**Kick-off memo: radio-controlled tracked slope mower**

Our buyer is a dealer group that hires machines to contractors who mow road and rail embankments. Crews now work the steep parts on foot with brush cutters, and people get hurt. The dealer wants a petrol-hybrid rotary mower on tracks, steered by radio from safe ground, with a cargo tray on top for tools and cans.

What it must do:
- Cut 700 mm wide, at heights from 40 to 130 mm, set from the transmitter.
- Work on banks of 40° in any heading with the tray empty, and 30° with 50 kg in it.
- Travel at 6 km/h on the level.
- Stop its blades and tracks, and hold itself on the bank, when the stop button is pressed or the radio drops out.
- Keep blade tips below 96.5 m/s, the rotary mower limit in ISO 5395.
- Carry at least 12 litres of petrol, usable on a slope.
- Offer a tray floor of at least 600 × 600 mm.

What it must fit:
- The dealer's trailers and store racks: at most 1,300 mm long, 1,450 mm wide and 950 mm high.
- Mass with tray: at most 450 kg.
- The depots' two-leg sling, which ends in 10 mm bow shackles (pin 11.2 mm, jaw 17 mm).
- A 48 V traction supply that never exceeds 60 V, so that depot staff may work on it.

Conditions: wet grass, dust, stones and hidden wire, air up to 40 °C, and a hose-down after each hire. Hirers are not gentle. Depot fitters must be able to change tracks and blades with hand tools.

We expect to build 300 a year. The factory cost should stay under €14,000, bought units included. Processes and suppliers are open.

# The design

**What a 40° bank asks**

I plan on 383 kg with the tray. On 40° the pull down the bank is 383 × 9.81 × sin 40° = 2.4 kN. The tracks must drive against it, the brakes must hold it, and across the slope the track guides must take it sideways.

Tipping sets the layout. I estimate the centre of mass at 290 mm high and 310 mm ahead of the rear sprockets, so the machine tips backward at atan(310/290) = 47°. With 50 kg in the tray, 800 mm up, that falls to about 43°. Deck and engine therefore sit well ahead of the sprockets, and a tilt sensor stops the loaded machine at 35°, if the operator has selected that limit.

**Deck between the tracks, engine on the deck**

A deck ahead of the tracks is easy to reach. But the tracks are 979 mm long, and 700 mm of deck ahead of them makes 1,679 mm against the 1,300 allowed. Slung between the tracks, an 816 mm deck fits their 900 mm gap, and the machine becomes wider than it is long.

An engine on the frame would spare the lift its weight. Its crankshaft is 165 mm from the blade spindle, so 90 mm of height adjustment would slant the belt by 29°, and a V-belt would jump off. The engine stands on the deck instead, and its belts stay in line at every height.

**One blade circle, just under the speed limit**

Two blades swing on a carrier and fold back when they hit a stone. Their tips run on a radius of 350 mm. Pulleys of 118 and 150 mm bring 3,300 rpm down to 2,596 rpm, or 95.1 m/s. An electromagnetic clutch with a blade brake stops them. The spindle's 6206 bearings sit in a turned aluminium housing, on an 8 mm doubler that ties it to the engine stand. A ring on the carrier keeps wire off the lower bearing.

**Keeping the deck level through its travel**

Four equal 196 mm links carry the deck. Near full height they lie level, where a plain parallelogram can fold the wrong way. Two tie rods between upright 55 mm cranks prevent that.

Deck and engine weigh about 115 kg, so the actuator on its 145 mm lever needs 115 × 9.81 × 196/145 = 1.5 kN. I take a 4 kN screw actuator that locks itself. Its travel gives cuts from about 30 to 149 mm.

The welded cage varies in width, so shim rings chosen at assembly set the cross shaft's end play.

With the deck's nose grounded on one corner, I estimate 335 MPa in a link hanger. S355 would leave a margin of 6%, too thin above running blades, so both hangers are S500MC: 500/335 = 1.5. The price is wider bends, 8 mm inside where S355 would take 6. The first machine must be tried with its nose grounded like that.

**Driving and holding two tracks**

One motor for each track gives steering without a differential. A sprocket turn moves the track 14 × 55 = 770 mm, an effective radius of 122.5 mm. Climbing 40° takes 1.21 kN × 0.1225 = 148 N m at each sprocket, before track friction. An 8 N m motor on a 25:1 planetary gearbox gives 190 N m rated and 350 peak. At 177 rpm the machine does 8.2 km/h. The spring-applied brake holds 22 × 25 = 550 N m without power.

**Tracks that stay on across a slope**

The rubber track is bought. A 12 mm keel on each rocking bogie runs between its guide horns with 4 mm of play a side. The sprocket has 3 mm a side in the track's windows, and the idler wheels clear the horns by 6 mm, so sprocket and keel take the side load before the idlers do.

Reversing at rated torque puts 2 × 190/0.1225 = 3.1 kN on the idler. A rigid screw adjuster would hold that, but has no give for a stone in the track. I use a die spring set to 320 N/mm × 12.5 mm = 4.0 kN by grease behind a 20 mm plunger. It yields 12 mm more, up to 7.8 kN.

With the whole machine on one bogie, 3.8 kN acts 23 mm outside the lug that holds the 20 mm pin: 112 MPa in S355.

**A battery that buffers**

A 4 kW generator, driven by a ribbed belt, feeds the 48 V bus. Four 12 V, 11.2 Ah AGM batteries smooth it. A lithium pack would be lighter, but its extra cost would buy little, as the engine runs whenever the machine mows. A fifth battery starts the engine.

Downhill the motors return power. Above 57 V a chopper sends it to a 1 ohm resistor, 57² / 1 = 3.2 kW. On 40° the speed is held to 1.2 m/s, which returns at most 2.9 kW. Full speed down 30° with a loaded tray is worse: 433 × 9.81 × sin 30° × 2.27 m/s = 4.8 kW before losses. Unless track and drive are shown to lose a third of that, the control unit must slow the machine there too.

**Electrics that get hosed**

The cabinet is seam-welded, without vents, and has a foam gasket under its lid and sealed glands. Heat leaves through two finned sinks outside the wall, each with a sealed fan. I estimate 0.11 K/W, so 275 W warms a sink by about 30 K.

Two stop channels, each with a contact of the button and one of the receiver, hold two relays. Either relay drops the contactor, brakes, lift, clutch and ignition.

**Cage, plate and one casting**

At 300 a year and this cost, press dies and large castings don't pay. The cage is bent S355 tube, mostly 32 × 4, notched and welded. Brackets, deck and covers are cut by laser and folded. Sprockets are 10 mm wear plate.

The idler wheel is the exception. At 1,200 a year, turning each from a 9.8 kg steel blank wastes more than a sand pattern costs, so it is cast in grey iron and turned.

**Tray, fuel and lifting**

The tray has an aluminium floor and drop-side profile boards, 708 × 672 mm inside, and its front drops for loading. Two 8 litre tanks, one a side, keep the balance. Each has a weighted pick-up that follows the fuel, and only one tap is opened at a time.

Two lifting lugs stand on opposite corners of the cage, so that the line between them passes close to the centre of mass. With the sling's legs leaning 30°, each carries 383 × 9.81 / (2 × cos 30°) = 2.2 kN on a 1 t shackle. The tray covers both lugs, so it must be tipped forward or taken off before lifting.

**Assembly and service**

The cage comes first, then lift links, battery box, track units, motor guard, tanks and electrics. The deck goes in from below with its engine, then tray and hood, and the tracks last. Looms and fuel hoses to the deck hang in bows for its 120 mm of travel.

To change a track, let the grease out and push the idler back 40 mm. Blade bolts are undone under the deck, with a spanner above the blade carrier and a pin spanner below it. With two screws out, the tray tips forward for access.

**Check against the brief**

- Cut 700 mm, heights 40 to 130: met, 700 and about 30 to 149.
- 40° empty, 30° loaded: met for static tipping, at 47° empty and still 39° with the load against the tray's rear board. Grip (tan 40° = 0.84) and the engine's oil supply at that angle are to be tested. A loaded limit that doesn't rely on the operator is missed.
- 6 km/h: met, 8.2.
- Stop and hold: brake torque met, 550 against 148 N m. Stopping is to be tested.
- Tip speed: to be tested. It is 95.1 m/s at 3,300 rpm, which leaves 1.4 %, and an engine speeds up off load, so its governor is set to 3,300 rpm off load and sealed.
- Petrol: met, 16 litres. Pick-up on a bank is to be tested.
- Tray floor: met, 708 × 672 mm.
- Size: met, 1,146 × 1,274 × 844 mm over the bolt heads.
- Mass: 383 kg planned, to be weighed.
- Sling: met with the tray tipped or off, as it covers the lugs. Their 12.5 mm holes take the 11.2 mm pin, and their 10 mm plate fits the 17 mm jaw.
- Under 60 V: set to 55.2 V charging and 57 V braking; the peaks of hard braking are to be tested, and full speed down 30° is still to be settled. The generator's leads ahead of the regulator run higher off load: its maker must state that voltage, and a winding that passes 60 V must be changed.
- Hosing and 40 °C air: to be tested.
- Tracks and blades with hand tools: to be tried at a depot.
- €14,000: not costed. AGM batteries, bought drives and laser-cut plate serve it.

Weak spots, all of them open:
- The resistor takes full braking power for only 40 s. After that its thermal switch stops the machine on a long descent. At 1.2 m/s that is 48 m. The buyer has yet to say how long the banks are; longer ones need a larger resistor or a slower descent.
- The sinks' 3.5 mm gaps need blowing out, and wet grass can choke them during a hire. Each fan needs a screen that wipes clean, which isn't in the model yet.
- Nothing weighs the tray, so the operator has to select the loaded limit of 35°. One who forgets can tip the machine over on a 40° bank, so load sensors in the tray's mounts must set that limit, and keep it set if they fail. Still to be worked out are sensors that fit all four mounts, as a load against the rear board hardly reaches the front ones, the weight at which they switch on a shaking machine, and their wiring to the control unit.

To the buyer: the model that follows doesn't have the load sensors or the fan screens yet. That holds up its release.

design.py (build123d, millimetres) builds the pieces and their assembly, and ends with product, the parts list, where each made piece names the folder of its shop programs. Its other words: bodies: what moves as one, the first standing still; joins: how the copies of a body hold; joints: a tree, each at 0 in the pose drawn; stops: copies that meet at the end of a range; loops: pins that close a linkage; couples: gears, screws, belts and cables; springs: their two ends; cables: drawn only; order: each copy with the way it comes from, and how far; show: about six seconds of the product at work; carries: the load of its use; yearly: how many are made in a year; spec: the ratings, loads, sizes and flows of such a product; drives: what moves each axis; tools: tool points with their payload. Part 1 of 6:

FILE: design.py
"""Radio-controlled tracked slope mower: petrol hybrid, 700 mm cut, with a cargo tray. Forward is +x, the right side is -y."""

import math
from contextlib import contextmanager
from functools import cache

from build123d import *


def sin(degrees):
    return math.sin(math.radians(degrees))


def cos(degrees):
    return math.cos(math.radians(degrees))


SIDES = {-1: "right", 1: "left"}
PITCH = {3: 0.5, 4: 0.7, 5: 0.8, 6: 1, 8: 1.25, 10: 1.5, 12: 1.75, 16: 2}  # ISO metric coarse
CLEAR = {3: 3.2, 5: 5.5, 6: 6.6, 8: 9, 10: 11, 12: 13, 16: 17}  # clearance holes
RIVET_HOLE, RIVET_GRIP = 4.9, 4
EDGE_BREAK = 0.3  # brushed onto the open cut edges of pieces that are too large for the tumbler
END_WASHER = {8: (8.4, 23, 0, 4), 12: (13, 35, 0, 5), 16: (17, 45, 0, 6)}  # DIN 6340

# Tracks and wheels
TRACK_Y, TRACK_W, TRACK_LINKS = 540, 180, 39
CARCASS, LUG_H, HORN_H = 14, 12, 22
TREAD = CARCASS + LUG_H
SPROCKET_X, SPROCKET_R, SPROCKET_T, SPROCKET_TEETH = -355, 114, 10, 14
SPROCKET_Z = SPROCKET_R + TREAD
SPROCKET_PCD, SPROCKET_PILOT = 70, 44
IDLER_X, IDLER_R = 369, 89
IDLER_Z = IDLER_R + TREAD
BOGIE_X, BOGIE_HALF, BOGIE_SWING, ROLLER_R = -20, 100, 15, 70
BOGIE_Z = ROLLER_R + TREAD
WHEEL_W, ROLLER_Y = 40, 576  # a roller's width, and its inner face
IDLER_W, IDLER_GAP = 50, 28  # an idler wheel's width, and from the track's middle to its inner face
WHEEL_BEARING = (20, 47, 14)  # 6204
BEARING_AT = 6  # from a wheel's inner face to its first bearing
ARM_Y, ARM_T = 618, 10
BOSS_D, BOSS_BORE, BOSS_L, PIN_D = 36, 23, 53, 19.95  # these bosses hold flanged bushes 20 x 23
STOP_R, STOP_D, STOP_L = 40, 16, 18  # from the bogie's pivot to its stop pin, and that pin
STOP_Y = ARM_Y + ARM_T - BOSS_L
KEEL_T, KEEL_HALF, KEEL_Z, KEEL_FOOT = 12, 130, (32, 64), 25  # it runs between the guide horns, 6 above the track
KEEL_LEAD, KEEL_LAND = 15, 2  # the ground points that lead the horns in
SLIDER_T, SLIDER_H = 10, 31  # between the horns of the upper run, 3 under the track

# Track beams
BEAM_D, BEAM_WALL, BEAM_FRONT, BEAM_KINK, BEAM_RISE, BEAM_TAIL = 50, 5, 270, -70, 17, 135
BEAM_END = (BEAM_KINK - BEAM_TAIL * cos(BEAM_RISE), IDLER_Z + BEAM_TAIL * sin(BEAM_RISE))
SLIDE_D, SLIDE_X, SLIDE_L, TENSION = 39, 162, 230, (-40, 10)
SPRING_L, SPRING_FREE, RECOIL, SEAT_T = 137.5, 150, 12, 8  # 4.0 kN as fitted and 7.8 kN at the stop; reversing puts 3.1 kN on the idler at rated torque
SPRING_D, SPRING_BORE = 35, 17.5  # JIS B 5012, extra heavy load
PLUNGER_D, PLUNGER_X, PLUNGER_L, GREASE_X = 20, 107.5, 152.5, 320  # 130 bar of grease sets the spring; let out, it frees spring and idler
GUIDE_PIN_X, SEAT_PIN_X = 186, PLUNGER_X - SPRING_L - 2 * SEAT_T - 5
PLATE_T, PLATE_R = 8, 10  # thickness and bend radius of the running gear's plates
BEAM_PLATE_Y, BEAM_PLATE_T, HEEL_Y = 552, 10, 425
CARRIER_AT, CARRIER_TILT, CARRIER_HALF, CARRIER_WEB, CARRIER_UP = (22, 165), 4, 115, 29, 81
CARRIER_BOLTS, CARRIER_RIBS, RIB_T = (-97, -43, 43, 97), (-70, 70), 12
GEARBOX_PCD, GEARBOX_PILOT, GEAR_RATIO = 104, 80, 25

# The trough round both gear motors, which is also the cross member between the track beams, and the cover behind the batteries
GUARD_X, GUARD_Z, GUARD_TOPS, GUARD_RAMP, GUARD_T, GUARD_END_T = (-460, -270), 68, (148, 214), 26, 3, 10
GUARD_BOLTS = [(-250, 116), (-250, 168), (-440, 110), (-440, 192)]
REAR_COVER_Y, REAR_COVER_Z, REAR_COVER_LEAN = (HEEL_Y - GUARD_END_T - 5, 330), (116, 250, 345), 26
REAR_COVER_BOLTS = [(s * y, 132) for s in SIDES for y in (60, 230, 385)]

# Cage
TUBE_D, TUBE_WALL, POST_D, HOOP_D, TUBE_BEND = 32, 4, 25, 30, 64
RAIL_Y, RAIL_Z = 434, 346
FRONT_KINK, BUMPER_X, BUMPER_Z, BUMPER_BEND = 175, 520, 410, 95
REAR_KINK, REAR_X, REAR_Z = -270, -418, 392
TOP_X, TOP_Y, TOP_Z, TOP_BEND = 362, 295, 615, 100
FRONT_POST_X, FRONT_POST_Z, REAR_FOOT_X, REAR_POST_X = 236, 606, -338, -284
HOOP_X, HOOP_Y, HOOP_Z = -250, 245, 719
BUMPER_SLOPE = math.degrees(math.atan2(BUMPER_Z - RAIL_Z, BUMPER_X - FRONT_KINK))
REAR_SLOPE = math.degrees(math.atan2(REAR_Z - RAIL_Z, REAR_KINK - REAR_X))
SIDE_T = 6
SIDE_Y = RAIL_Y - SIDE_T / 2  # the side plates' inner face
UNDER_RAIL = RAIL_Z - TUBE_D / 2
HANGER_Y, HANGER_T = 440, 5
HOOK_X, HOOK_D = 300, 12
TAB_T, EYE_T, EYE_H = 6, 10, 31  # the small tabs; a lifting lug, and from its tube's middle to the shackle's pin
EYES = [Pos(REAR_POST_X, -305, TOP_Z) * Rot(0, 0, -90), Pos(235, TOP_Y, TOP_Z) * Rot(0, 0, 180)]
SHACKLE_PIN, SHACKLE_JAW, SHACKLE_DROOP = 11.2, 17, (9, 9)  # a 3/8 inch bow shackle, EN 13889

# Deck lift: a parallelogram of four links, tied by two rods
LINK_L, LINK_Z, LINK_Y, LINK_T, CRANK = 196, 294, 319, 12, 55
FRONT_PIVOT_X, REAR_PIVOT_X = 178, -245
COLLAR, END_PLAY, LOCK_DROP = 51.5, 0.3, 24
SHIM, SHIM_T = (20.2, 28), 2  # DIN 988 rings at each end of the cross shaft: 0 to 4.5 thick, chosen to suit the width of the welded cage
BRACKET_Y, BRACKET_T, TIE_T, LINK_EYE, PIN_HOLE = 332.5, 5, 8, 20, 10.3
SLEEVE_D, SLEEVE_L, SLEEVE_COLLAR = 17.95, 14, 3  # the links turn on sleeves that are bolted fast
LEVER_L, LEVER_Y, ACTUATOR_Z, ACTUATOR_SHUT = 145, 276, 578, 276
ACTUATOR_X = REAR_PIVOT_X + LEVER_L
LIFT = (-7, 82)  # the actuator's travel for a cut of 150 down to 30; its end switches stop it there, before the deck meets links or tie rods

# Deck
DECK_Z, DECK_T, DECK_R, DECK_REAR, DECK_FLAT, DECK_Y, SKIRT_Z = 250, 3, 4, -184, 364, 408, 122
SHOULDER, SHOULDER_X, SKIRT_X = 47, 558, 540
LIP_KNEE, LIP_RISE, LIP_OVER = 560, 10, 11  # the lip turns up, and stands out over the flaps' rod
SHOULDER_L = (DECK_Y - DECK_FLAT - DECK_R - DECK_T) / cos(SHOULDER)
SKIRT_TOP = DECK_Z - DECK_R - DECK_T - SHOULDER_L * sin(SHOULDER)
ROD_D, ROD_X, ROD_Z, ROD_ARC = 10, 640, 245, 2990
ROD_IN, ROD_END = 8, 17  # the straight, threaded ends: inside an ear, and from its inner face outward
FLAPS, FLAP_W, FLAP_H, FLAP_PITCH, FLAP_GAP = 8, 100, 117, 1.945, 0.04  # pitch and middle gap in degrees along the rod
FLAP_TIP = 96  # narrower than at the rod, so that all can swing in together on its bow
EAR_ANGLE = FLAPS / 2 * FLAP_PITCH + FLAP_GAP
CURTAIN_BOLTS, CURTAIN_Z, CURTAIN_T = (-300, -100, 100, 300), 180, 6  # clamped so low that it cannot fold into the blades
DECK_BACK = DECK_REAR - DECK_R - DECK_T
BAFFLE_R = 358
COVER_X, COVER_Y, COVER_Z = (200, 362), 150, 332
COVER_BOLTS = [(x, s * (COVER_Y + 20)) for x in (235, 355) for s in SIDES]

# Blade and its drive; the blades pass behind the whole swing of the flaps
SPINDLE_X, CUT_Z, BLADE_T, BLADE_PIVOT, BLADE_L, BLADE_W, BLADE_BEVEL = 210, 140, 6, 215, 133, 72, 30
CARRIER_Z, BAR_T = CUT_Z + BLADE_T + 1, 10
SPINDLE_BEARING, SPINDLE_BEARING_Z, HOUSING_PCD = (30, 62, 16), (192, 242), 102  # 6206
SPINDLE_KEYS = (166.5, 281)
ENGINE_X, ENGINE_Z, ENGINE_PCD, CRANK_D = 45, 385, 203, 25.4
CRANK_THREAD = (11.11, 1.27)  # 7/16-20 UNF, as SAE J609 has it in a 1 inch shaft
GENERATOR_AT, GENERATOR_PCD = (-93, -212), 100
GENERATOR_WAY = math.degrees(math.atan2(GENERATOR_AT[1], GENERATOR_AT[0] - ENGINE_X))
GENERATOR_OFF = math.hypot(GENERATOR_AT[0] - ENGINE_X, GENERATOR_AT[1])
BLADE_BELT_Z, GENERATOR_BELT_Z = 290, 360.5
BELT_SLACK, BELT_TAKE_UP = 15, 20  # how far the generator slides to fit its belt, and to tighten it
GENERATOR_Z, GENERATOR_CLAMPS = ENGINE_Z + PLATE_T, [(-30, s * 86) for s in SIDES]  # it stands on a plate, which two bolts clamp from above
GENERATOR = Pos(*GENERATOR_AT, 0) * Rot(0, 0, GENERATOR_WAY)  # x points away from the engine
# A spring presses a jockey pulley into the slack run of the blade belt
JOCKEY_D, JOCKEY_PIVOT, JOCKEY_ARM, JOCKEY_ANGLE, JOCKEY_TAIL, JOCKEY_Z = 90, (-25, 140), 145, -10.7, (-155, 160), 306
JOCKEY_AT = (JOCKEY_PIVOT[0] + JOCKEY_ARM * cos(JOCKEY_ANGLE), JOCKEY_PIVOT[1] + JOCKEY_ARM * sin(JOCKEY_ANGLE))
JOCKEY_SWING = (-8, 0)  # from its stop to the belt; it can follow a stretching belt for 11 degrees more, which is 41 mm of belt
JOCKEY_SPRING, HOOK_HOLE, ANCHOR_Y = (4.5, 36), 10, -60  # wire and outside diameter; the holes that it hooks into
DOUBLER = [(112, -288, 15), (188, -288, 15), (232, -120, 60), (345, -60, 30), (345, 60, 30), (215, 125, 40), (188, 187, 15), (112, 187, 15)]  # under the spindle and the stand's front bolts
OUTLET, OUTLET_BOLTS, TAIL_PIPE = (363, 205, 398), (-25, 25), (28, 1.5)  # the silencer's flange; the pipe's diameter and wall
FLANGE = [(x, y, 14) for x, y in ((-21, -36), (21, -36), (21, 36), (-21, 36))]
TAIL_WAY = Vector(cos(35) * cos(10), sin(35) * cos(10), -sin(10))  # forward and to the left, under the bumper
SERVICE_HOLE = (ENGINE_X + 4, 0, 50)  # in the deck: the way to the crank bolt, and for a new belt under it
BELT_B = (17, 11, 4.2)  # ISO 4184 section: width, height, pitch line below the top
PK_RIBS, PK_PITCH, PK_LAND, PK_GROOVE = 8, 3.56, 0.35, 3.45  # ISO 9982 PK, for the generator: ribs, their pitch, a pulley's tips and the depth of its grooves
PK_RIB, PK_BACK = 2.4, 2.6  # how far that belt reaches inside and outside its pulleys' tips
CLUTCH_D, SPINDLE_PULLEY_D, CRANK_PULLEY_D, GENERATOR_PULLEY_D = 118, 150, 125, 80
STAND_X, STAND_Y, STAND_T, TORQUE_PIN_Y = (-178, 190), (-296, 195), 5, 140
STAND_BOLTS = [(x, y) for x in (-140, 168) for y in (STAND_Y[0] + 36, STAND_Y[1] - 36)]

# Hood
SHEET_T = 2
HOOD_TOP, HOOD_LEAN, HOOD_Y, HOOD_R, HOOD_BACK = (386, 599), 34.5, 429, 85, 250
HOOD_SCREWS = [(261, 505), (261, 440)]
HOOD = Plane((HOOD_TOP[0], 0, HOOD_TOP[1]), (0, 1, 0), (cos(HOOD_LEAN), 0, sin(HOOD_LEAN)))
CASE_DOWN, CASE_SCREWS = 96, [(u, v) for u in (-55, 55) for v in (-65, 65)]

# Fuel tanks
TANK_X, TANK_Y, TANK_Z, TANK_SIZE, TANK_R = -66, 398, 394, (332, 172, 210), 28
STRAP_OFF, STRAP_W, STRAP_SCREW, STUDS = 127, 20, -18, (54, 163)
FILLER, VENT, TAP = (26, -12), (82, -12), (86, 44)
TAP_NIPPLE, TAP_STUB = (-24, 0, 12), 18  # the end of a tap's hose nipple, and its stub in the tank
SHELF_SCREWS, SHELF_SCREW_Z = (-44, 44), -16  # fixing points in the outer apron
PICKUP_END, RIGHT_TAP = (-150, 0, 11 - TANK_SIZE[2]), Vector(TANK_X + TAP[0], TAP[1] - TANK_Y, TANK_Z + TANK_SIZE[2])  # the pick-up's hose ends 8 above the floor
TANK_ARM_T, TANK_ARM_HALF = 10, TANK_SIZE[1] / 2 - SHEET_T

# Battery box and cabinet
BOX_X, BOX_Z, BOX_T = (-408, -285), 218, 4
BOX_BOLTS, TAB_BOLT, BOX_HOLES = [(-380, 258), (-318, 258)], (-385, 312), [(-395, 286), (-304, 286)]
BATTERY, BATTERY_PITCH, POLE = (87, 150, 110), 166, (30, 58)  # the YTZ14S case; its M6 terminals from the middle
BATTERY_PLAY, BOX_WALL, LUG_THICK = 1.5, 34, 3
BATTERY_X = sum(BOX_X) / 2
CLAMP_BOLTS = (-1.5 * BATTERY_PITCH, 1.5 * BATTERY_PITCH)
CABINET_X, CABINET_Y, CABINET_Z = (-425, -247), 222, (414, 648)
LID_FLAT, LID_SLOPE, STANDOFF = 37, 21, 8
WALL_X = CABINET_X[1] - SHEET_T  # the face that carries the electrics
RIM_DOWN, RIM_W, GASKET = 3.5, 32, (10, 5)  # the rim lies below the edges that the lid bears on; its width; a sponge strip, squeezed by 30 %
DOOR_SCREWS = [*[(s * (CABINET_Y - 12), z) for s in SIDES for z in (450, 570)], *[(s * 80, CABINET_Z[0] + 12) for s in SIDES]]
BLIND_NUT = (7, 14)  # its hole, and its length under the head
TOP_SCREWS = [(WALL_X - 10, s * y) for s in SIDES for y in (80, CABINET_Y - 12)]
FOOT_BOLTS = [(-392, s * 52) for s in SIDES]
GLANDS = {20: (25, 27, 13.4), 25: (30, 30, 17.4)}  # thread: flats, height, bore
GLAND_X, GLAND_Y, BLEED_GLAND = -380, {"battery": 20, "tail": 105, "motor": 165}, (-345, -135)
FLOOR_GLANDS = [*[(GLAND_X, s * y, 25 if use == "motor" else 20) for use, y in GLAND_Y.items() for s in SIDES], (*BLEED_GLAND, 20)]
PORTS, PORT_Z = {"generator": (-50, 25), "engine": (-14, 20), "fans": (18, 20), "actuator": (50, 20)}, 441  # in the front wall: y and thread
BOARD_AT, BOARD_SIZE, BOARD_T, BOARD_HOLES = (0, 594), (140, 90), 2.4, [(u, v) for u in (-65, 65) for v in (-38, 38)]
TERMINALS = {"supply": (-48, 39), "fans": (-30, 39), "stop button": (-4, 39), "receiver": (63, 0), "control unit": (-63, 0), "contactor": (-14, -39), "engine": (14, -39), "right brake": (44, -39), "left brake": (-44, -39)}
# Two finned sinks stand outside the front wall, each with its fan, and the power units are bolted to them through it
SINK_Y, SINK_Z, SINK_W, SINK_BASE, FINS, FIN = 142, (434, 626), 140, 8, 20, (5, 1.5, 34)  # a fin's pitch, thickness and height
THERMAL_PAD, PAD_SQUEEZE, WINDOW_PLAY = (95, 70, 1), 0.25, 0.5  # each unit lies on a pad, on a plinth of the sink that stands in a window of the wall
PLINTH_H, PLINTH_R = SHEET_T - THERMAL_PAD[2] + PAD_SQUEEZE, 4
FAN, FAN_X, FAN_Z = (120, 25, 105), CABINET_X[1] + SINK_BASE + FIN[2], 550  # across, thick, and between its screws
# Units on the cabinet's front wall: middle (y, z) and size (wide, high, deep)
UNITS = {"Traction controller": ([(s * SINK_Y, 487) for s in SIDES], (132, 95, 50)), "Charge regulator": ([(-SINK_Y, 584)], (132, 85, 55)), "Converter": ([(SINK_Y, 584)], (132, 85, 30)),
         "Fuse box": ([(-48, 504)], (30, 80, 30)), "Contactor": ([(0, 504)], (50, 75, 55)), "Minus bar": ([(50, 504)], (30, 70, 25))}
COOLED = ("Traction controller", "Charge regulator", "Converter")
PLINTH_Z = sorted({z for name in COOLED for _, z in UNITS[name][0]})
SIDE_UNIT_AT, SIDE_UNIT = (-342, 560), (65, 70, 30)  # the control unit on the left wall, the receiver on the right
LID_HOLES = {"Stop button": (150, 55, 22.3), "Beacon": (150, 118, 22.3), "Aerial": (85, 115, 12.3)}  # y, way down the slope, hole
ISOLATOR_AT = (-335, 447)  # on the left wall, so that the lid comes off without it

# The brake resistor lies on a shelf in the bumper's right corner, under the hood
BUMPER = Plane((FRONT_KINK, 0, RAIL_Z), (cos(BUMPER_SLOPE), 0, sin(BUMPER_SLOPE)), (-sin(BUMPER_SLOPE), 0, cos(BUMPER_SLOPE)))
RESISTOR_AT, RESISTOR, RESISTOR_BOLTS = (240, -232), (100, 300, 45), [(u, v) for u in (-35, 35) for v in (-140, 140)]

# Tray
TRAY_X, TRAY_Y, TRAY_Z, TRAY_LIP = (-286, 472), 361, 756, 20
BOARD_H, BOARD_W = 87, 25
LEG_Y, LEG_T, LUG_T, LEG_PIN = 150, 8, 6, (393, 604)
TRAY_RAIL, TRAY_RAIL_X, RAIL_ACCESS = (30, 20), (-278, 466), 13.5
TRAY_RAIL_Z = TRAY_Z - SHEET_T - TRAY_RAIL[1] / 2
RAIL_RIVETS, SIDE_RIVETS, REAR_RIVETS, RIVET_IN = (-200, 90, 380), (-20, 200), (-280, 0, 280), 15
PAD, PAD_X, RIVET_NUT = (60, 20, 25), (-222, 420), (9, 14)  # a block under each end of a side board, whose screw draws the board down; the nut in the board
CORNER_W, CORNER_H, CORNER_Z = 40, BOARD_H + TRAY_LIP, TRAY_Z + (BOARD_H - TRAY_LIP) / 2
CORNER_RIVETS = (CORNER_Z - 45, CORNER_Z, CORNER_Z + 45)
HINGE_Y, HINGE_OUT = 225, 7
STRAP_RIVETS, LEAF_RIVETS = [(0, 45), (-12, 22), (12, 22)], [(-14, -13), (14, -13)]
LATCH_AT, LATCH_RIVETS, KEEPER_Y, KEEPER = (398, 829), (18, 34), 340, (8, 3)
LATCH_SWING, DROP_SWING = 90, 170


def bumper_z(x):
    return RAIL_Z + (x - FRONT_KINK) * math.tan(math.radians(BUMPER_SLOPE))


def rear_rail_z(x):
    return RAIL_Z + (REAR_KINK - x) * math.tan(math.radians(REAR_SLOPE))


def on_carrier(u, w):
    """(x, z) of a point u along and w above the carrier's lower row of bolts, which falls with the track."""
    return (CARRIER_AT[0] + u * cos(CARRIER_TILT) + w * sin(CARRIER_TILT), CARRIER_AT[1] - u * sin(CARRIER_TILT) + w * cos(CARRIER_TILT))


def ring_of(count, pcd, first=45, x=0, y=0):
    return [(x + pcd / 2 * cos(first + k * 360 / count), y + pcd / 2 * sin(first + k * 360 / count)) for k in range(count)]


def both_sides(half):
    return [*half, *[(x, -y, z) for x, y, z in reversed(half)]]


# Bent tubes: corners of the centre line, bend radius, diameter, wall, and the notches (a point and the way of the tube that is met)
REAR_FOOT, FRONT_FOOT = Vector(REAR_FOOT_X, -RAIL_Y, rear_rail_z(REAR_FOOT_X)), Vector(FRONT_POST_X, -RAIL_Y, bumper_z(FRONT_POST_X))
REAR_KNEE, FRONT_KNEE = Vector(REAR_POST_X, -RAIL_Y, TOP_Z), Vector(FRONT_POST_X, -RAIL_Y, FRONT_POST_Z)
FRONT_HEAD, HOOP_FOOT, HOOP_KNEE = Vector(FRONT_POST_X, -TOP_Y, TOP_Z), Vector(HOOP_X, -TOP_Y, TOP_Z), Vector(HOOP_X, -HOOP_Y, HOOP_Z)


def short_of(end, toward, gap):
    return tuple(end + (toward - end).normalized() * gap)


TUBES = {
    "bumper": (both_sides([(0, -RAIL_Y, RAIL_Z), (FRONT_KINK, -RAIL_Y, RAIL_Z), (BUMPER_X, -RAIL_Y, BUMPER_Z)]), BUMPER_BEND, TUBE_D, TUBE_WALL, []),
    "rear rail": (both_sides([(0, -RAIL_Y, RAIL_Z), (REAR_KINK, -RAIL_Y, RAIL_Z), (REAR_X, -RAIL_Y, REAR_Z)]), TUBE_BEND, TUBE_D, TUBE_WALL, []),
    "top rail": (both_sides([(REAR_POST_X + 8, -TOP_Y, TOP_Z), (TOP_X, -TOP_Y, TOP_Z)]), TOP_BEND, TUBE_D, TUBE_WALL, [((REAR_POST_X, s * TOP_Y, TOP_Z), (0, -s, 0)) for s in SIDES]),
    "hoop": (both_sides([short_of(HOOP_FOOT, HOOP_KNEE, 9), tuple(HOOP_KNEE)]), TUBE_BEND, HOOP_D, TUBE_WALL, [((HOOP_X, s * TOP_Y, TOP_Z), (1, 0, 0)) for s in SIDES]),
    "front post": ([short_of(FRONT_FOOT, FRONT_KNEE, 11), tuple(FRONT_KNEE), short_of(FRONT_HEAD, FRONT_KNEE, 11)], 2 * POST_D, POST_D, TUBE_WALL,
                   [(tuple(FRONT_FOOT), (cos(BUMPER_SLOPE), 0, sin(BUMPER_SLOPE))), (tuple(FRONT_HEAD), (1, 0, 0))]),
    "rear post": ([short_of(REAR_FOOT, REAR_KNEE, 8), tuple(REAR_KNEE), (REAR_POST_X, -CABINET_Y - PLATE_T, TOP_Z)], TUBE_BEND, TUBE_D, TUBE_WALL, [(tuple(REAR_FOOT), (cos(REAR_SLOPE), 0, -sin(REAR_SLOPE)))]),
    "beam": ([(BEAM_FRONT, 0, IDLER_Z), (BEAM_KINK, 0, IDLER_Z), (BEAM_END[0], 0, BEAM_END[1])], 2 * BEAM_D, BEAM_D, BEAM_WALL, []),
    "hook": ([(0, 0, 0), (50, 0, 0), (50, 0, -38), (-12, 0, -38)], 19, HOOK_D, 0, []),
    "tail pipe": ([(0, 0, -2), (0, 0, -58), tuple(Vector(0, 0, -58) + TAIL_WAY * 70)], 2 * TAIL_PIPE[0], *TAIL_PIPE, []),
}

# Turned pieces: corners (diameter, z) of the half section; a third number rounds the corner, or chamfers it if negative
WHEEL_SEAT = BEARING_AT + 2 * WHEEL_BEARING[2]
HOUSING_FIT = SPINDLE_BEARING[1] - 0.02  # N7


def wheel_bore(tight, deeper=0):
    """The seat of a wheel's two bearings, between a shoulder and a DIN 472 groove."""
    d, first, seat = WHEEL_BEARING[1] - tight, BEARING_AT + deeper, WHEEL_SEAT + deeper
    return [(40, seat), (d, seat), (d, first), (49.5, first), (49.5, first - 1.85), (d, first - 1.85), (d, 0, -1)]


IDLER_DEEPER = IDLER_W - WHEEL_W
IDLER_BORE, ROLLER_BORE = wheel_bore(0.02, IDLER_DEEPER), wheel_bore(0.08)  # N7 in iron; nylon takes more
ROLLER = [(2 * ROLLER_R, 0, 10), (2 * ROLLER_R, WHEEL_W, 10), (84, WHEEL_W), (64, WHEEL_W - 2), (40, WHEEL_W - 2), *ROLLER_BORE]
IDLER_WEB = (IDLER_W - 10, IDLER_W - 3)
IDLER_INSIDE = [(65, 0), (68, IDLER_WEB[0], 5), (159, IDLER_WEB[0], 5), (162, 0)]
IDLER_BEAD = [(156, IDLER_WEB[1], 1), (154, IDLER_WEB[1] + 2, 1), (144, IDLER_WEB[1] + 2, 1), (139, IDLER_WEB[1], 2)]
IDLER_OUTSIDE = [(165, IDLER_W), (163, IDLER_WEB[1], 2), *IDLER_BEAD, (68, IDLER_WEB[1], 2), (66, IDLER_W)]
IDLER = [*IDLER_INSIDE, (2 * IDLER_R, 0, -2), (2 * IDLER_R, IDLER_W, -2), *IDLER_OUTSIDE, (40, IDLER_W), *IDLER_BORE]
IDLER_CAP = [(11, 0), (26, 0, -0.5), (26, 7), (62, 7, -0.5), (62, 10), (40, 13), (11, 13)]
AXLE_SHOULDER, AXLE_HALF = IDLER_GAP + IDLER_DEEPER + BEARING_AT, IDLER_GAP + IDLER_DEEPER + WHEEL_SEAT - 0.5
IDLER_AXLE = [(0, -AXLE_HALF), (20, -AXLE_HALF, -1), (20, -AXLE_SHOULDER), (24.9, -AXLE_SHOULDER, -0.5), (24.9, AXLE_SHOULDER, -0.5), (20, AXLE_SHOULDER), (20, AXLE_HALF, -1), (0, AXLE_HALF)]
SLIDE = [(0, 0), (SLIDE_D, 0, -1.5), (SLIDE_D, SLIDE_L, -1.5), (0, SLIDE_L)]
SLIDE_BORES = ((PLUNGER_D + 1, 72), (PLUNGER_D, 168), (PLUNGER_D - 0.25, 169))  # diameter and depth: a relief that takes the O-ring past the slot, the reamed cylinder, and its drilled hole
SEAL_AT, SEAL_GROOVE = PLUNGER_L - 9, (16, 3.3)  # for an O-ring 16 x 2.5, squeezed 20 %
PLUNGER_SHANK = (19.5, 76)  # relieved: only the nose runs in the cylinder
PLUNGER = [(0, 0), (PLUNGER_SHANK[0], 0, -1), PLUNGER_SHANK, (PIN_D, PLUNGER_SHANK[1]), (PIN_D, SEAL_AT), (SEAL_GROOVE[0], SEAL_AT), (SEAL_GROOVE[0], SEAL_AT + SEAL_GROOVE[1]), (PIN_D, SEAL_AT + SEAL_GROOVE[1]), (PIN_D, PLUNGER_L, -1), (0, PLUNGER_L)]
SPRING_SEAT = [(0, 0), (SLIDE_D, 0, -1), (SLIDE_D, SEAT_T, -0.5), (SPRING_BORE - 0.5, SEAT_T), (SPRING_BORE - 0.5, SEAT_T + 20, -3), (0, SEAT_T + 20)]


def clip_end(d, z):
    """The end of a 20 mm pin from its DIN 471 groove at z."""
    return [(d, z), (19, z), (19, z + 1.3), (d, z + 1.3), (d, z + 4.8, -1), (0, z + 4.8)]


ROLLER_AXLE = [(0, 0), (16.8, 0, -0.5), (16.8, ARM_T + 2), (26, ARM_T + 2, -0.5), (26, 17, -0.5), (20, 17), *clip_end(20, 17 + 2 * WHEEL_BEARING[2])]
BOGIE_PIN = [(0, 0), (PIN_D, 0, -1), *clip_end(PIN_D, BOSS_L + 9.7)]
PIVOT_PIN = [(0, 0), (30, 0, -1), (30, COLLAR - END_PLAY, -0.5), (PIN_D, COLLAR - END_PLAY), *clip_end(PIN_D, COLLAR + BOSS_L + 3.2)]
BOSS = [(BOSS_BORE, 0, -0.8), (BOSS_D, 0, -0.8), (BOSS_D, BOSS_L, -0.8), (BOSS_BORE, BOSS_L, -0.8)]
SLEEVE = [(10.2, 0), (26, 0, -0.5), (26, SLEEVE_COLLAR), (SLEEVE_D, SLEEVE_COLLAR), (SLEEVE_D, SLEEVE_COLLAR + SLEEVE_L, -0.4), (10.2, SLEEVE_COLLAR + SLEEVE_L)]
HUB_FLANGE, HUB_L = (31, 45), 54.5
SPROCKET_HUB = [(30, 0, -1), (56, 0, -1), (56, HUB_FLANGE[0]), (96, HUB_FLANGE[0], -1), (96, HUB_FLANGE[1], -1), (SPROCKET_PILOT - 0.3, HUB_FLANGE[1]), (SPROCKET_PILOT - 0.3, HUB_L, -1), (30, HUB_L, -1)]
BEARINGS_TOP = SPINDLE_BEARING_Z[1] + SPINDLE_BEARING[2]
SPINDLE = [(0, 148), (24.98, 148, -1), (24.98, 184), (37, 184, -0.5), (37, SPINDLE_BEARING_Z[0], -0.5), (30, SPINDLE_BEARING_Z[0]), (30, BEARINGS_TOP - 0.5, -1), (24.98, BEARINGS_TOP - 0.5), (24.98, 301, -1), (0, 301)]
HOUSING_FLANGE = (224, DECK_Z - DECK_T - PLATE_T)
HOUSING = [(54, 186), (80, 186, -1), (80, HOUSING_FLANGE[0]), (124, HOUSING_FLANGE[0], -1), (124, HOUSING_FLANGE[1], -1), (80, HOUSING_FLANGE[1]), (80, 265, -1), (HOUSING_FIT, 265, -1),
           (HOUSING_FIT, BEARINGS_TOP + 2.15), (65, BEARINGS_TOP + 2.15), (65, BEARINGS_TOP), (HOUSING_FIT, BEARINGS_TOP), (HOUSING_FIT, SPINDLE_BEARING_Z[0]), (54, SPINDLE_BEARING_Z[0])]
SPACER = [(d, z, -0.5) for d, z in ((30.3, SPINDLE_BEARING_Z[0] + SPINDLE_BEARING[2]), (38, SPINDLE_BEARING_Z[0] + SPINDLE_BEARING[2]), (38, SPINDLE_BEARING_Z[1]), (30.3, SPINDLE_BEARING_Z[1]))]
BLADE_HUB = [(25, CARRIER_Z, -0.5), (45, CARRIER_Z, -1), (45, CARRIER_Z + BAR_T), (60, CARRIER_Z + BAR_T, -0.5), (60, 184, -1), (25, 184, -1)]
BUSH_HEAD, BUSH_D, BUSH_SPIGOT, BUSH_PINS = 6, 30, 22, (18, 5, 4)  # a low head, the blade's journal, a spigot in the carrier; two holes for a pin spanner
BUSH_TOP = CARRIER_Z + BAR_T - CUT_Z - 1
BLADE_BUSH = [(16, -BUSH_HEAD), (42, -BUSH_HEAD), (50, -2), (50, 0), (BUSH_D, 0), (BUSH_D, BLADE_T + 1), (BUSH_SPIGOT - 0.03, BLADE_T + 1), (BUSH_SPIGOT - 0.03, BUSH_TOP, -0.5), (16, BUSH_TOP)]
HUB_KEY = (27, 50, 8, 11)  # its middle from the shoulder, length, width, floor from the axis
HUB_KEYWAY, SPINDLE_KEYWAY = (8, 18.3), (8, 15.8)  # DIN 6885 for shafts of 30 and 25: width, and depth from the axis
TAP_DEPTH = {6: 15, 10: 24, 12: 30}  # blind threads in the ends of pins and shafts

UP = (Align.CENTER, Align.CENTER, Align.MIN)
X, Y, Z = Vector(1, 0, 0), Vector(0, 1, 0), Vector(0, 0, 1)


# ---------------------------------------------------------------- features


def runs(points, radii, closed=False):
    """The straights (start, end) and arcs (start, middle, end) of a line through points whose corners are rounded, or chamfered where the radius is negative."""
    points, corners = [Vector(p) for p in points], []
    for k, (p, r) in enumerate(zip(points, radii)):
        if not r or not closed and k in (0, len(points) - 1):
            corners.append((p,))
            continue
        back, on = (points[k - 1] - p).normalized(), (points[(k + 1) % len(points)] - p).normalized()
        half = back.get_angle(on) / 2
        reach = -r if r < 0 else r * cos(half) / sin(half)
        middle = [p + (back + on).normalized() * (r / sin(half) - r)] if r > 0 else []
        corners.append((p + back * reach, *middle, p + on * reach))
    found = []
    for here, then in zip(corners, corners[1:] + corners[:1] if closed else corners[1:]):
        found += [here] * (len(here) > 1) + [(here[-1], then[0])] * ((then[0] - here[-1]).length > 1e-6)
    return found


def line(points, radii, closed=False):
    return Wire([Edge.make_line(*run) if len(run) == 2 else Edge.make_three_point_arc(*run) for run in runs(points, radii, closed)])


def outline(corners):
    """A flat face from its corners (x, y) or (x, y, radius)."""
    if sum(a[0] * b[1] - a[1] * b[0] for a, b in zip(corners, corners[1:] + corners[:1])) < 0:
        corners = corners[::-1]
    return Face(line([c[:2] for c in corners], [c[2] if len(c) > 2 else 0 for c in corners], closed=True))


def rectangle(x0, y0, x1, y1, r=0):
    return [(x0, y0, r), (x1, y0, r), (x1, y1, r), (x0, y1, r)]


def slot(a, b, width):
    """The corners of a slot whose round ends lie about a and b."""
    along = (Vector(b) - Vector(a)).normalized() * (width / 2)
    across = Z.cross(along)
    return [(p.X, p.Y, width / 2) for p in (Vector(a) - along - across, Vector(b) + along - across, Vector(b) + along + across, Vector(a) - along + across)]


def side(y):
    """The side view at y: its coordinates are x and z, and what is built on it grows toward -y."""
    return Plane.XZ.offset(-y)


def panel(plane, t, corners, holes=(), cuts=()):
    """A flat of sheet on a plane, with its holes (x, y, diameter) and cut-outs."""
    with BuildSketch(plane) as flat:
        add(outline(corners))
        for x, y, d in holes:
            with Locations((x, y)):
                Circle(d / 2, mode=Mode.SUBTRACT)
        for cut in cuts:
            add(outline(cut), mode=Mode.SUBTRACT)
    extrude(flat.sketch, amount=t, dir=plane.z_dir)


def folded(plane, a, b, angle, t, r):
    """A bend on the left of a panel's edge from a to b, toward the plane's normal if angle is positive: its axis, and the plane of the next panel (x from a toward b, y away from the bend)."""
    start, end = plane.from_local_coords(a), plane.from_local_coords(b)
    axis = Axis(start + plane.z_dir * (t + r if angle > 0 else -r), end - start)
    turn = Axis((0, 0, 0), axis.direction)
    return axis, Plane(axis.position + (start - axis.position).rotate(turn, angle), axis.direction, plane.z_dir.rotate(turn, angle))


def fold(plane, a, b, angle, t, r):
    """Adds that bend, and gives the plane of the next panel."""
    axis, beyond = folded(plane, a, b, angle, t, r)
    edge = Face(Wire.make_polygon([plane.from_local_coords((*p, h)) for p, h in ((a, 0), (b, 0), (b, t), (a, t))]))
    revolve(edge, axis if angle > 0 else -axis, abs(angle))
    return beyond


def break_edges(part, shortest=12):
    """Breaks the cut edges of a sheet piece on both faces; its round holes, and the short edges at its corners and reliefs, stay as cut."""
    normals = {}
    for face in part.faces():
        for edge in face.edges():
            normals.setdefault(edge, []).append(face.normal_at(edge @ 0.5))
    square = ShapeList(edge for edge, (a, *others) in normals.items() if not edge.is_closed and edge.length > shortest and any(abs(a.dot(b)) < 0.5 for b in others))
    chamfer(square.sort_by(Axis.Z), EDGE_BREAK)


def at(point, way=Z, x=None):
    """The place whose z axis points along way."""
    way = Vector(way)
    return Location(Plane(point, x or (X if abs(way.X) < 1e-6 else Y.cross(way) if abs(way.Y) < 1e-6 else Z.cross(way)), way))


def spots(place, points, z):
    return [(place * Pos(x, y, z)).position for x, y in points]


def over(point, z):
    return Vector(point.X, point.Y, z)


def bore(point, way, d, depth):
    with Locations(at(point, way)):
        Cylinder(d / 2, depth, align=UP, mode=Mode.SUBTRACT)


def peg(point, way, d, length):
    with Locations(at(point, way)):
        Cylinder(d / 2, length, align=UP)


def block(x0, x1, y0, y1, z0, z1, r=0):
    panel(Plane.XY.offset(z0), z1 - z0, rectangle(x0, y0, x1, y1, r))


def turned(profile, place=Location(), mode=Mode.ADD):
    revolve(place * (Plane.XZ * outline([(c[0] / 2, *c[1:]) for c in profile])), Axis.Z.located(place), mode=mode)


def tapped(point, way, m):
    """A blind thread, with three pitches of its core hole and the drill's point below it."""
    depth, core = TAP_DEPTH[m], m - PITCH[m]
    floor = depth + 3 * PITCH[m]
    turned([(0, 0), (m, 0), (m, depth), (core, depth), (core, floor), (0, floor + 0.3 * core)], at(point, way), Mode.SUBTRACT)


def key_seat(z, length, width, floor):
    """A round-ended keyway along a shaft, open toward +x."""
    with BuildSketch(Plane.YZ.offset(floor)) as seat:
        with Locations((0, z)):
            SlotOverall(length, width, rotation=90)
    extrude(seat.sketch, amount=width, mode=Mode.SUBTRACT)


def keyway(width, reach):
    """A keyway through a hub, toward +x."""
    Box(reach, width, 1000, align=(Align.MIN, Align.CENTER, Align.CENTER), mode=Mode.SUBTRACT)


def bent(points, radius, d, wall=0, notches=()):
    """A tube or rod along a centre line, notched where it meets a cage tube."""
    with BuildSketch(Plane(points[0], z_dir=Vector(points[1]) - Vector(points[0]))) as section:
        Circle(d / 2)
        if wall:
            Circle(d / 2 - wall, mode=Mode.SUBTRACT)
    sweep(section.sketch, line(points, [radius] * len(points)))
    for point, way in notches:
        bore(Vector(point) - Vector(way) * 25, way, TUBE_D, 50)


def hexagon(flats, z0, z1):
    with BuildSketch(Plane.XY.offset(z0)) as section:
        RegularPolygon(flats / 2, 6, major_radius=False)
    return section.sketch, z1 - z0


# ---------------------------------------------------------------- cage


@cache
def make_bumper():
    with BuildPart() as bumper:
        bent(*TUBES["bumper"])
    return bumper.part


@cache
def make_rear_rail():
    with BuildPart() as rail:
        bent(*TUBES["rear rail"])
    return rail.part


@cache
def make_top_rail():
    with BuildPart() as rail:
        bent(*TUBES["top rail"])
    return rail.part


@cache
def make_hoop():
    with BuildPart() as hoop:
        bent(*TUBES["hoop"])
    return hoop.part


@cache
def make_front_post_right():
    with BuildPart() as post:
        bent(*TUBES["front post"])
    return post.part


@cache
def make_front_post_left():
    return mirror(make_front_post_right(), about=Plane.XZ)


@cache
def make_rear_post_right():
    with BuildPart() as post:
        bent(*TUBES["rear post"])
    return post.part


@cache
def make_rear_post_left():
    return mirror(make_rear_post_right(), about=Plane.XZ)


@cache
def make_post_cap():
    with BuildPart() as cap:  # closes a rear post and carries the cabinet
        Cylinder(TUBE_D / 2 + 2, PLATE_T, align=UP)
        Hole(8 / 2)
    return cap.part


@cache
def make_tie_hook():
    with BuildPart() as hook:
        bent(*TUBES["hook"])
    return hook.part


@cache
def make_side_plate_right():
    bolts = [on_carrier(u, CARRIER_UP) for u in CARRIER_BOLTS]
    hem = [(*on_carrier(u, CARRIER_UP + w), r) for u, w, r in ((112, -22, 10), (84, -22, 10), (70, -10, 8), (56, -22, 10), (28, -22, 10), (12, -10, 8), (-12, -10, 8), (-28, -22, 10), (-56, -22, 10), (-70, -10, 8), (-84, -22, 10), (-120, -22, 14))]
    front, wall = 208, side(-SIDE_Y)
    with BuildPart() as plate:
        panel(wall, SIDE_T, [(-90, UNDER_RAIL), (FRONT_KINK + 2, UNDER_RAIL - 0.4), (front, bumper_z(front) - 16.5), (front, 250, 10), *hem],
              [*[(x, z, CLEAR[10]) for x, z in bolts], (FRONT_PIVOT_X, LINK_Z, CLEAR[10]), (FRONT_PIVOT_X, LINK_Z - LOCK_DROP, CLEAR[8])])
        flange = fold(wall, (front, UNDER_RAIL - 2), (front, 266), -90, SIDE_T, 8)
        panel(flange, SIDE_T, [(0, 0), (62, 0), (62, 24, 4), (26, 58, 6), (0, 58, 6)])
    return plate.part


@cache
def make_side_plate_left():
    return mirror(make_side_plate_right(), about=Plane.XZ)


@cache
def make_pivot_doubler():
    with BuildPart() as doubler:  # backs the side plate under a front pivot
        panel(side(0), PLATE_T, rectangle(-18, -LOCK_DROP - 14, 18, 18, 8), [(0, 0, CLEAR[10]), (0, -LOCK_DROP, 8)])
    return doubler.part

@cache
def make_link_hanger():
    half, top, low, web, r = 17, UNDER_RAIL - LINK_Z, -36, side(0), HANGER_T + 3  # S500MC needs a bend radius of 1.5 times its thickness
    high, rail = top - low, HANGER_Y - r - RAIL_Y
    cheek = [(0, 0, 0), (high, 0, 0), (high + 10.4, rail + 15.2, 0), (high + 10.4, 26, 3), (30, 26, 6), (0, 20, 3)]  # cut out round the rail, it cradles it
    with BuildPart() as hanger:
        panel(web, HANGER_T, rectangle(-half, low, half, top), [(0, 0, CLEAR[10])], [slot((0, low - 8), (0, low + 8), 14)])
        panel(fold(web, (-half, low), (-half, top), -90, HANGER_T, r), HANGER_T, cheek, [(high + TUBE_D / 2, rail, TUBE_D)])
        panel(fold(web, (half, top), (half, low), -90, HANGER_T, r), HANGER_T, [(high - u, v, corner) for u, v, corner in cheek], [(-TUBE_D / 2, rail, TUBE_D)])
    return hanger.part


@cache
def make_box_tab():
    edge = [(x - 15.8 * sin(REAR_SLOPE), rear_rail_z(x) - 15.8 * cos(REAR_SLOPE)) for x in (-292, -352)]
    with BuildPart() as tab:
        panel(side(0), SIDE_T, [*edge, (-404, 332, 10), (-404, 295, 10), (-362, 295, 10), (-345, 326, 10), (edge[0][0], 326, 3)], [(*TAB_BOLT, CLEAR[10])])
    return tab.part


@cache
def make_cabinet_tab():
    with BuildPart() as tab:
        panel(Plane.XY, TAB_T, rectangle(REAR_X - FOOT_BOLTS[0][0] - 6, -18, 14, 18, 4), [(0, 0, 6)])
    return tab.part


@cache
def make_hood_tab():
    with BuildPart() as tab:
        panel(side(0), TAB_T, [(-14.6, -12), (12, -12, 6), (12, 12, 6), (-14.6, 12)], [(0, 0, 6)])
    return tab.part


@cache
def make_tray_lug():
    pin = (LEG_PIN[0] - TOP_X, LEG_PIN[1] - TOP_Z)
    with BuildPart() as lug:
        panel(side(0), LUG_T, [(5, 20, 1.5), (pin[0] + 17, pin[1] + 16, 20), (pin[0] + 17, pin[1] - 20, 14), (3, -22, 2)], [(0, 0, TUBE_D + 0.2), (*pin, CLEAR[10])])
    return lug.part


@cache
def make_hoop_tab():
    hole = TRAY_RAIL_Z - HOOP_Z
    with BuildPart() as tab:  # holds the tray's rail
        panel(side(0), PLATE_T, [(-20, 5, 1.5), (20, 5, 1.5), (20, hole + 9.5, 6), (-20, hole + 9.5, 6)], [(0, 0, HOOP_D + 0.2), (0, hole, 8)])
    return tab.part


@cache
def make_hoop_plate():
    with BuildPart() as plate:  # the seat for accessories in the middle of the hoop
        panel(Plane.XY, TAB_T, rectangle(-28, -45, 48, 45, 10), [(30, s * 25, CLEAR[8]) for s in SIDES])
    return plate.part


@cache
def make_lifting_lug():
    with BuildPart() as lug:
        panel(side(0), EYE_T, [(-22, TUBE_D / 2), (22, TUBE_D / 2), (13, EYE_H + 15, 12), (-13, EYE_H + 15, 12)], [(0, EYE_H, SHACKLE_PIN + 1.3)])
    return lug.part


@cache
def make_actuator_lug():
    top = TOP_Z - ACTUATOR_Z + 10
    with BuildPart() as lug:
        panel(side(0), LUG_T, [(-30, top, 4), (-30, 26, 4), (-14, 14, 6), (-14, -14, 14), (14, -14, 14), (14, 14, 6), (30, 26, 4), (30, top, 4)], [(0, 0, PIN_HOLE)])
    return lug.part


@cache
def make_tank_arm(tapped_ends=True):
    half, low, rail = TANK_ARM_HALF, RAIL_Z + TUBE_D / 2 - TANK_Z, TANK_Y - RAIL_Y
    with BuildPart() as arm:
        panel(Plane.YZ.offset(-TANK_ARM_T / 2), TANK_ARM_T, [(-half, low), (rail - 18, low), (rail - 14, low - 6), (rail + 14, low - 6), (rail + 18, low), (half, low + 4), (half, -SHEET_T, -3), (-half, -SHEET_T, -3)],
              [(rail, RAIL_Z - TANK_Z, TUBE_D + 0.2)])
        for s in SIDES if tapped_ends else ():  # for the strap's screws
            tapped((0, s * half, STRAP_SCREW), -s * Y, 6)
    return arm.part


# ---------------------------------------------------------------- running gear


@cache
def make_track_beam():
    with BuildPart() as beam:
        bent(*TUBES["beam"])
        for x in (GUIDE_PIN_X, SEAT_PIN_X):
            bore((x, -BEAM_D, IDLER_Z), Y, 10, 2 * BEAM_D)
    return beam.part


@cache
def make_beam_plate():
    off = BEAM_PLATE_Y - TRACK_Y
    seat = IDLER_Z + math.sqrt((BEAM_D / 2) ** 2 - off**2) + 0.05
    rear, front = on_carrier(-CARRIER_HALF - 2, 22), on_carrier(CARRIER_HALF + 4, 22)
    rise = (BEAM_KINK + 3.4 - rear[0]) * math.tan(math.radians(BEAM_RISE))
    with BuildPart() as plate:
        panel(side(0), BEAM_PLATE_T, [(rear[0], seat + rise), (BEAM_KINK + 3.4, seat, 78), (front[0], seat), (*front, 5), (*rear, 5)], [(*on_carrier(u, 0), CLEAR[10]) for u in CARRIER_BOLTS])
    return plate.part


@cache
def make_beam_lug():
    half = [(23, 0), (23, -14, 6), (8, -14, 6), (6, -7, 2)]
    with BuildPart() as lug:  # two lobes under the guide pin
        panel(side(PLATE_T / 2), PLATE_T, half + [(-c[0], *c[1:]) for c in reversed(half)])
    return lug.part


@cache
def make_bogie_lug():
    with BuildPart() as lug:  # carries the bogie's pin and its stop
        panel(side(0), PLATE_T, [(-26, -22, 18), (26, -22, 18), (34, STOP_R + 17, 6), (-34, STOP_R + 17, 6)], [(0, 0, 20.2), (0, STOP_R, STOP_D + 0.2)])
    return lug.part


HEEL_HALF, GUSSET_OFF, GUSSET_L, RIB_L = 32, 26, 180, 80
HEEL = Plane((BEAM_END[0], 0, BEAM_END[1]), (0, 1, 0), (-cos(BEAM_RISE), 0, sin(BEAM_RISE)))  # across the beam's rear end


def on_heel(back, up):
    """(x, z) of a point behind and above the middle of the beam's rear end."""
    return (BEAM_END[0] - back * cos(BEAM_RISE) + up * sin(BEAM_RISE), BEAM_END[1] + back * sin(BEAM_RISE) + up * cos(BEAM_RISE))


@cache
def make_beam_heel_right():
    knee, back = -(HEEL_Y + PLATE_T + PLATE_R), PLATE_T + PLATE_R
    with BuildPart() as heel:  # closes the beam and carries the gear motor
        panel(HEEL, PLATE_T, [(knee, -HEEL_HALF), (knee, HEEL_HALF), (-TRACK_Y - HEEL_HALF, HEEL_HALF, 20), (-TRACK_Y - HEEL_HALF, -HEEL_HALF, 20)])
        fold(HEEL, (knee, HEEL_HALF), (knee, -HEEL_HALF), 90, PLATE_T, PLATE_R)
        panel(side(-HEEL_Y), PLATE_T, [on_heel(back, -HEEL_HALF), on_heel(back, HEEL_HALF), (*on_heel(back + 60, HEEL_HALF + 4), 15), (-296, 278, 12), (-402, 278, 12), (-458, 205, 20),
                                       (-458, 96, 20), (-425, GUARD_Z, 20), (-290, GUARD_Z, 20), (-234, 100, 12), (*on_heel(back + 8, -HEEL_HALF), 3)],
              [(SPROCKET_X, SPROCKET_Z, GEARBOX_PILOT + 0.4), *[(*p, 10) for p in BOX_BOLTS], *[(*p, CLEAR[10]) for p in ring_of(4, GEARBOX_PCD, 45, SPROCKET_X, SPROCKET_Z) + GUARD_BOLTS]])
    return heel.part


@cache
def make_beam_heel_left():
    return mirror(make_beam_heel_right(), about=Plane.XZ)


@cache
def make_heel_gusset(length=GUSSET_L):
    with BuildPart() as gusset:  # runs back over the gearbox and takes the track's pull; with the short rib below it, it takes the beam's twist to the cross member
        panel(Plane.XY.offset(-PLATE_T / 2), PLATE_T, [(0, 0, -12), (length, 0), (length, 12, 2), (10, 88, 2), (0, 88)])
    return gusset.part


@cache
def make_heel_rib():
    return make_heel_gusset(RIB_L)


@cache
def make_track_carrier():
    length, reach = 2 * CARRIER_HALF, BEAM_PLATE_Y - SIDE_Y - 2 * PLATE_R - PLATE_T
    low, high = CARRIER_WEB - PLATE_T - PLATE_R, CARRIER_UP - CARRIER_WEB - PLATE_R
    web = Plane.XY.offset(CARRIER_WEB - PLATE_T)
    y0 = PLATE_T + PLATE_R
    with BuildPart() as carrier:  # a Z under the track's upper run, from the beam at y = 0 to the side plate
        panel(web, PLATE_T, rectangle(-CARRIER_HALF, y0, CARRIER_HALF, y0 + reach))
        down = fold(web, (CARRIER_HALF, y0), (-CARRIER_HALF, y0), -90, PLATE_T, PLATE_R)
        panel(down, PLATE_T, [(0, 0), (length, 0), (length, low + 14, 8), (0, low + 14, 8)], [(CARRIER_HALF + u, low, CLEAR[10]) for u in CARRIER_BOLTS])
        up = fold(web, (-CARRIER_HALF, y0 + reach), (CARRIER_HALF, y0 + reach), 90, PLATE_T, PLATE_R)
        panel(up, PLATE_T, [(0, 0), (length, 0), (length, high + 18, 8), (0, high + 18, 8)], [(CARRIER_HALF + u, high, CLEAR[10]) for u in CARRIER_BOLTS])
    return carrier.part


@cache
def make_carrier_rib():
    top, end = CARRIER_WEB - PLATE_T, BEAM_PLATE_Y - SIDE_Y - PLATE_R - PLATE_T
    with BuildPart() as rib:  # under the carrier's web
        panel(Plane.YZ.offset(-RIB_T / 2), RIB_T, [(PLATE_T, -12), (PLATE_T + 12, -12, 10), (end, top - 10, 3), (end, top), (PLATE_T, top, -PLATE_R - 1)])
    return rib.part


@cache
def make_track_slider():
    half = [(CARRIER_HALF, 0), (CARRIER_HALF, 8, 3), (CARRIER_HALF - 60, SLIDER_H, 80)]
    with BuildPart() as slider:  # carries and guides the upper run, and keeps its horns off the carrier
        panel(side(SLIDER_T / 2), SLIDER_T, half + [(-c[0], *c[1:]) for c in reversed(half)])
    return slider.part


@cache
def make_motor_guard(brushed=True):
    t, half, (x0, x1) = GUARD_T, HEEL_Y - GUARD_END_T, GUARD_X
    skin = lambda k, r: [(x0 + k, GUARD_TOPS[0]), (x0 + k, GUARD_Z + GUARD_RAMP + k * sin(22.5) / cos(22.5), r), (x0 + GUARD_RAMP + k * sin(22.5) / cos(22.5), GUARD_Z + k, r),
                         (x1 - GUARD_RAMP - k * sin(22.5) / cos(22.5), GUARD_Z + k, r), (x1 - k, GUARD_Z + GUARD_RAMP + k * sin(22.5) / cos(22.5), r), (x1 - k, GUARD_TOPS[1])]
    with BuildPart() as guard:
        panel(side(half), 2 * half, skin(0, DECK_R + t) + skin(t, DECK_R)[::-1])
        with BuildSketch(Plane.XY.offset(GUARD_Z)):  # drains
            with Locations((SPROCKET_X, 0)):
                with GridLocations(0, 125, 1, 7):
                    SlotOverall(70, 11)
        extrude(amount=t, mode=Mode.SUBTRACT)
        for y, z in REAR_COVER_BOLTS:
            bore((x0, y, z), X, 8.7, t)
        if brushed:
            break_edges(guard.part)
    return guard.part


@cache
def make_guard_end():
    rear, front, low, top, r = GUARD_X[0] - 5, GUARD_BOLTS[0][0] + 16, GUARD_Z - 6, GUARD_TOPS[1], 66
    mouth = [(SPROCKET_X - r, top, 3), (SPROCKET_X - r, SPROCKET_Z - r, r), (SPROCKET_X + r, SPROCKET_Z - r, r), (SPROCKET_X + r, top, 3)]
    with BuildPart() as end:  # it slides up round the gearbox
        panel(side(0), GUARD_END_T, [(front, top, 8), (front, 102, 10), (-288, low, 10), (rear + GUARD_RAMP + 3, low, 10), (rear, low + GUARD_RAMP + 3, 10), (rear, top, 8), *mouth], [(*p, 10) for p in GUARD_BOLTS])
    return end.part


@cache
def make_rear_cover(brushed=True):
    t, (wide, half), (z0, waist, z1), wall = GUARD_T, REAR_COVER_Y, REAR_COVER_Z, Plane.YZ.offset(GUARD_X[0] - GUARD_T)
    edge = [(wide, z0, 8), (wide, waist, 20), (half, z1 - 10, 8), (half, z1)]
    with BuildPart() as cover:  # over the motors' plugs, their cables and the batteries; a knock leans it on the rear rail
        panel(wall, t, edge + [(-c[0], *c[1:]) for c in reversed(edge)], [(*p, CLEAR[6]) for p in REAR_COVER_BOLTS])
        top = fold(wall, (-half, z1), (half, z1), REAR_COVER_LEAN, t, DECK_R)
        panel(top, t, [(0, 0), (2 * half, 0), (2 * half, 6, 8), (2 * half - 30, 62, 8), (30, 62, 8), (0, 6, 8)])
        if brushed:
            break_edges(cover.part)
    return cover.part
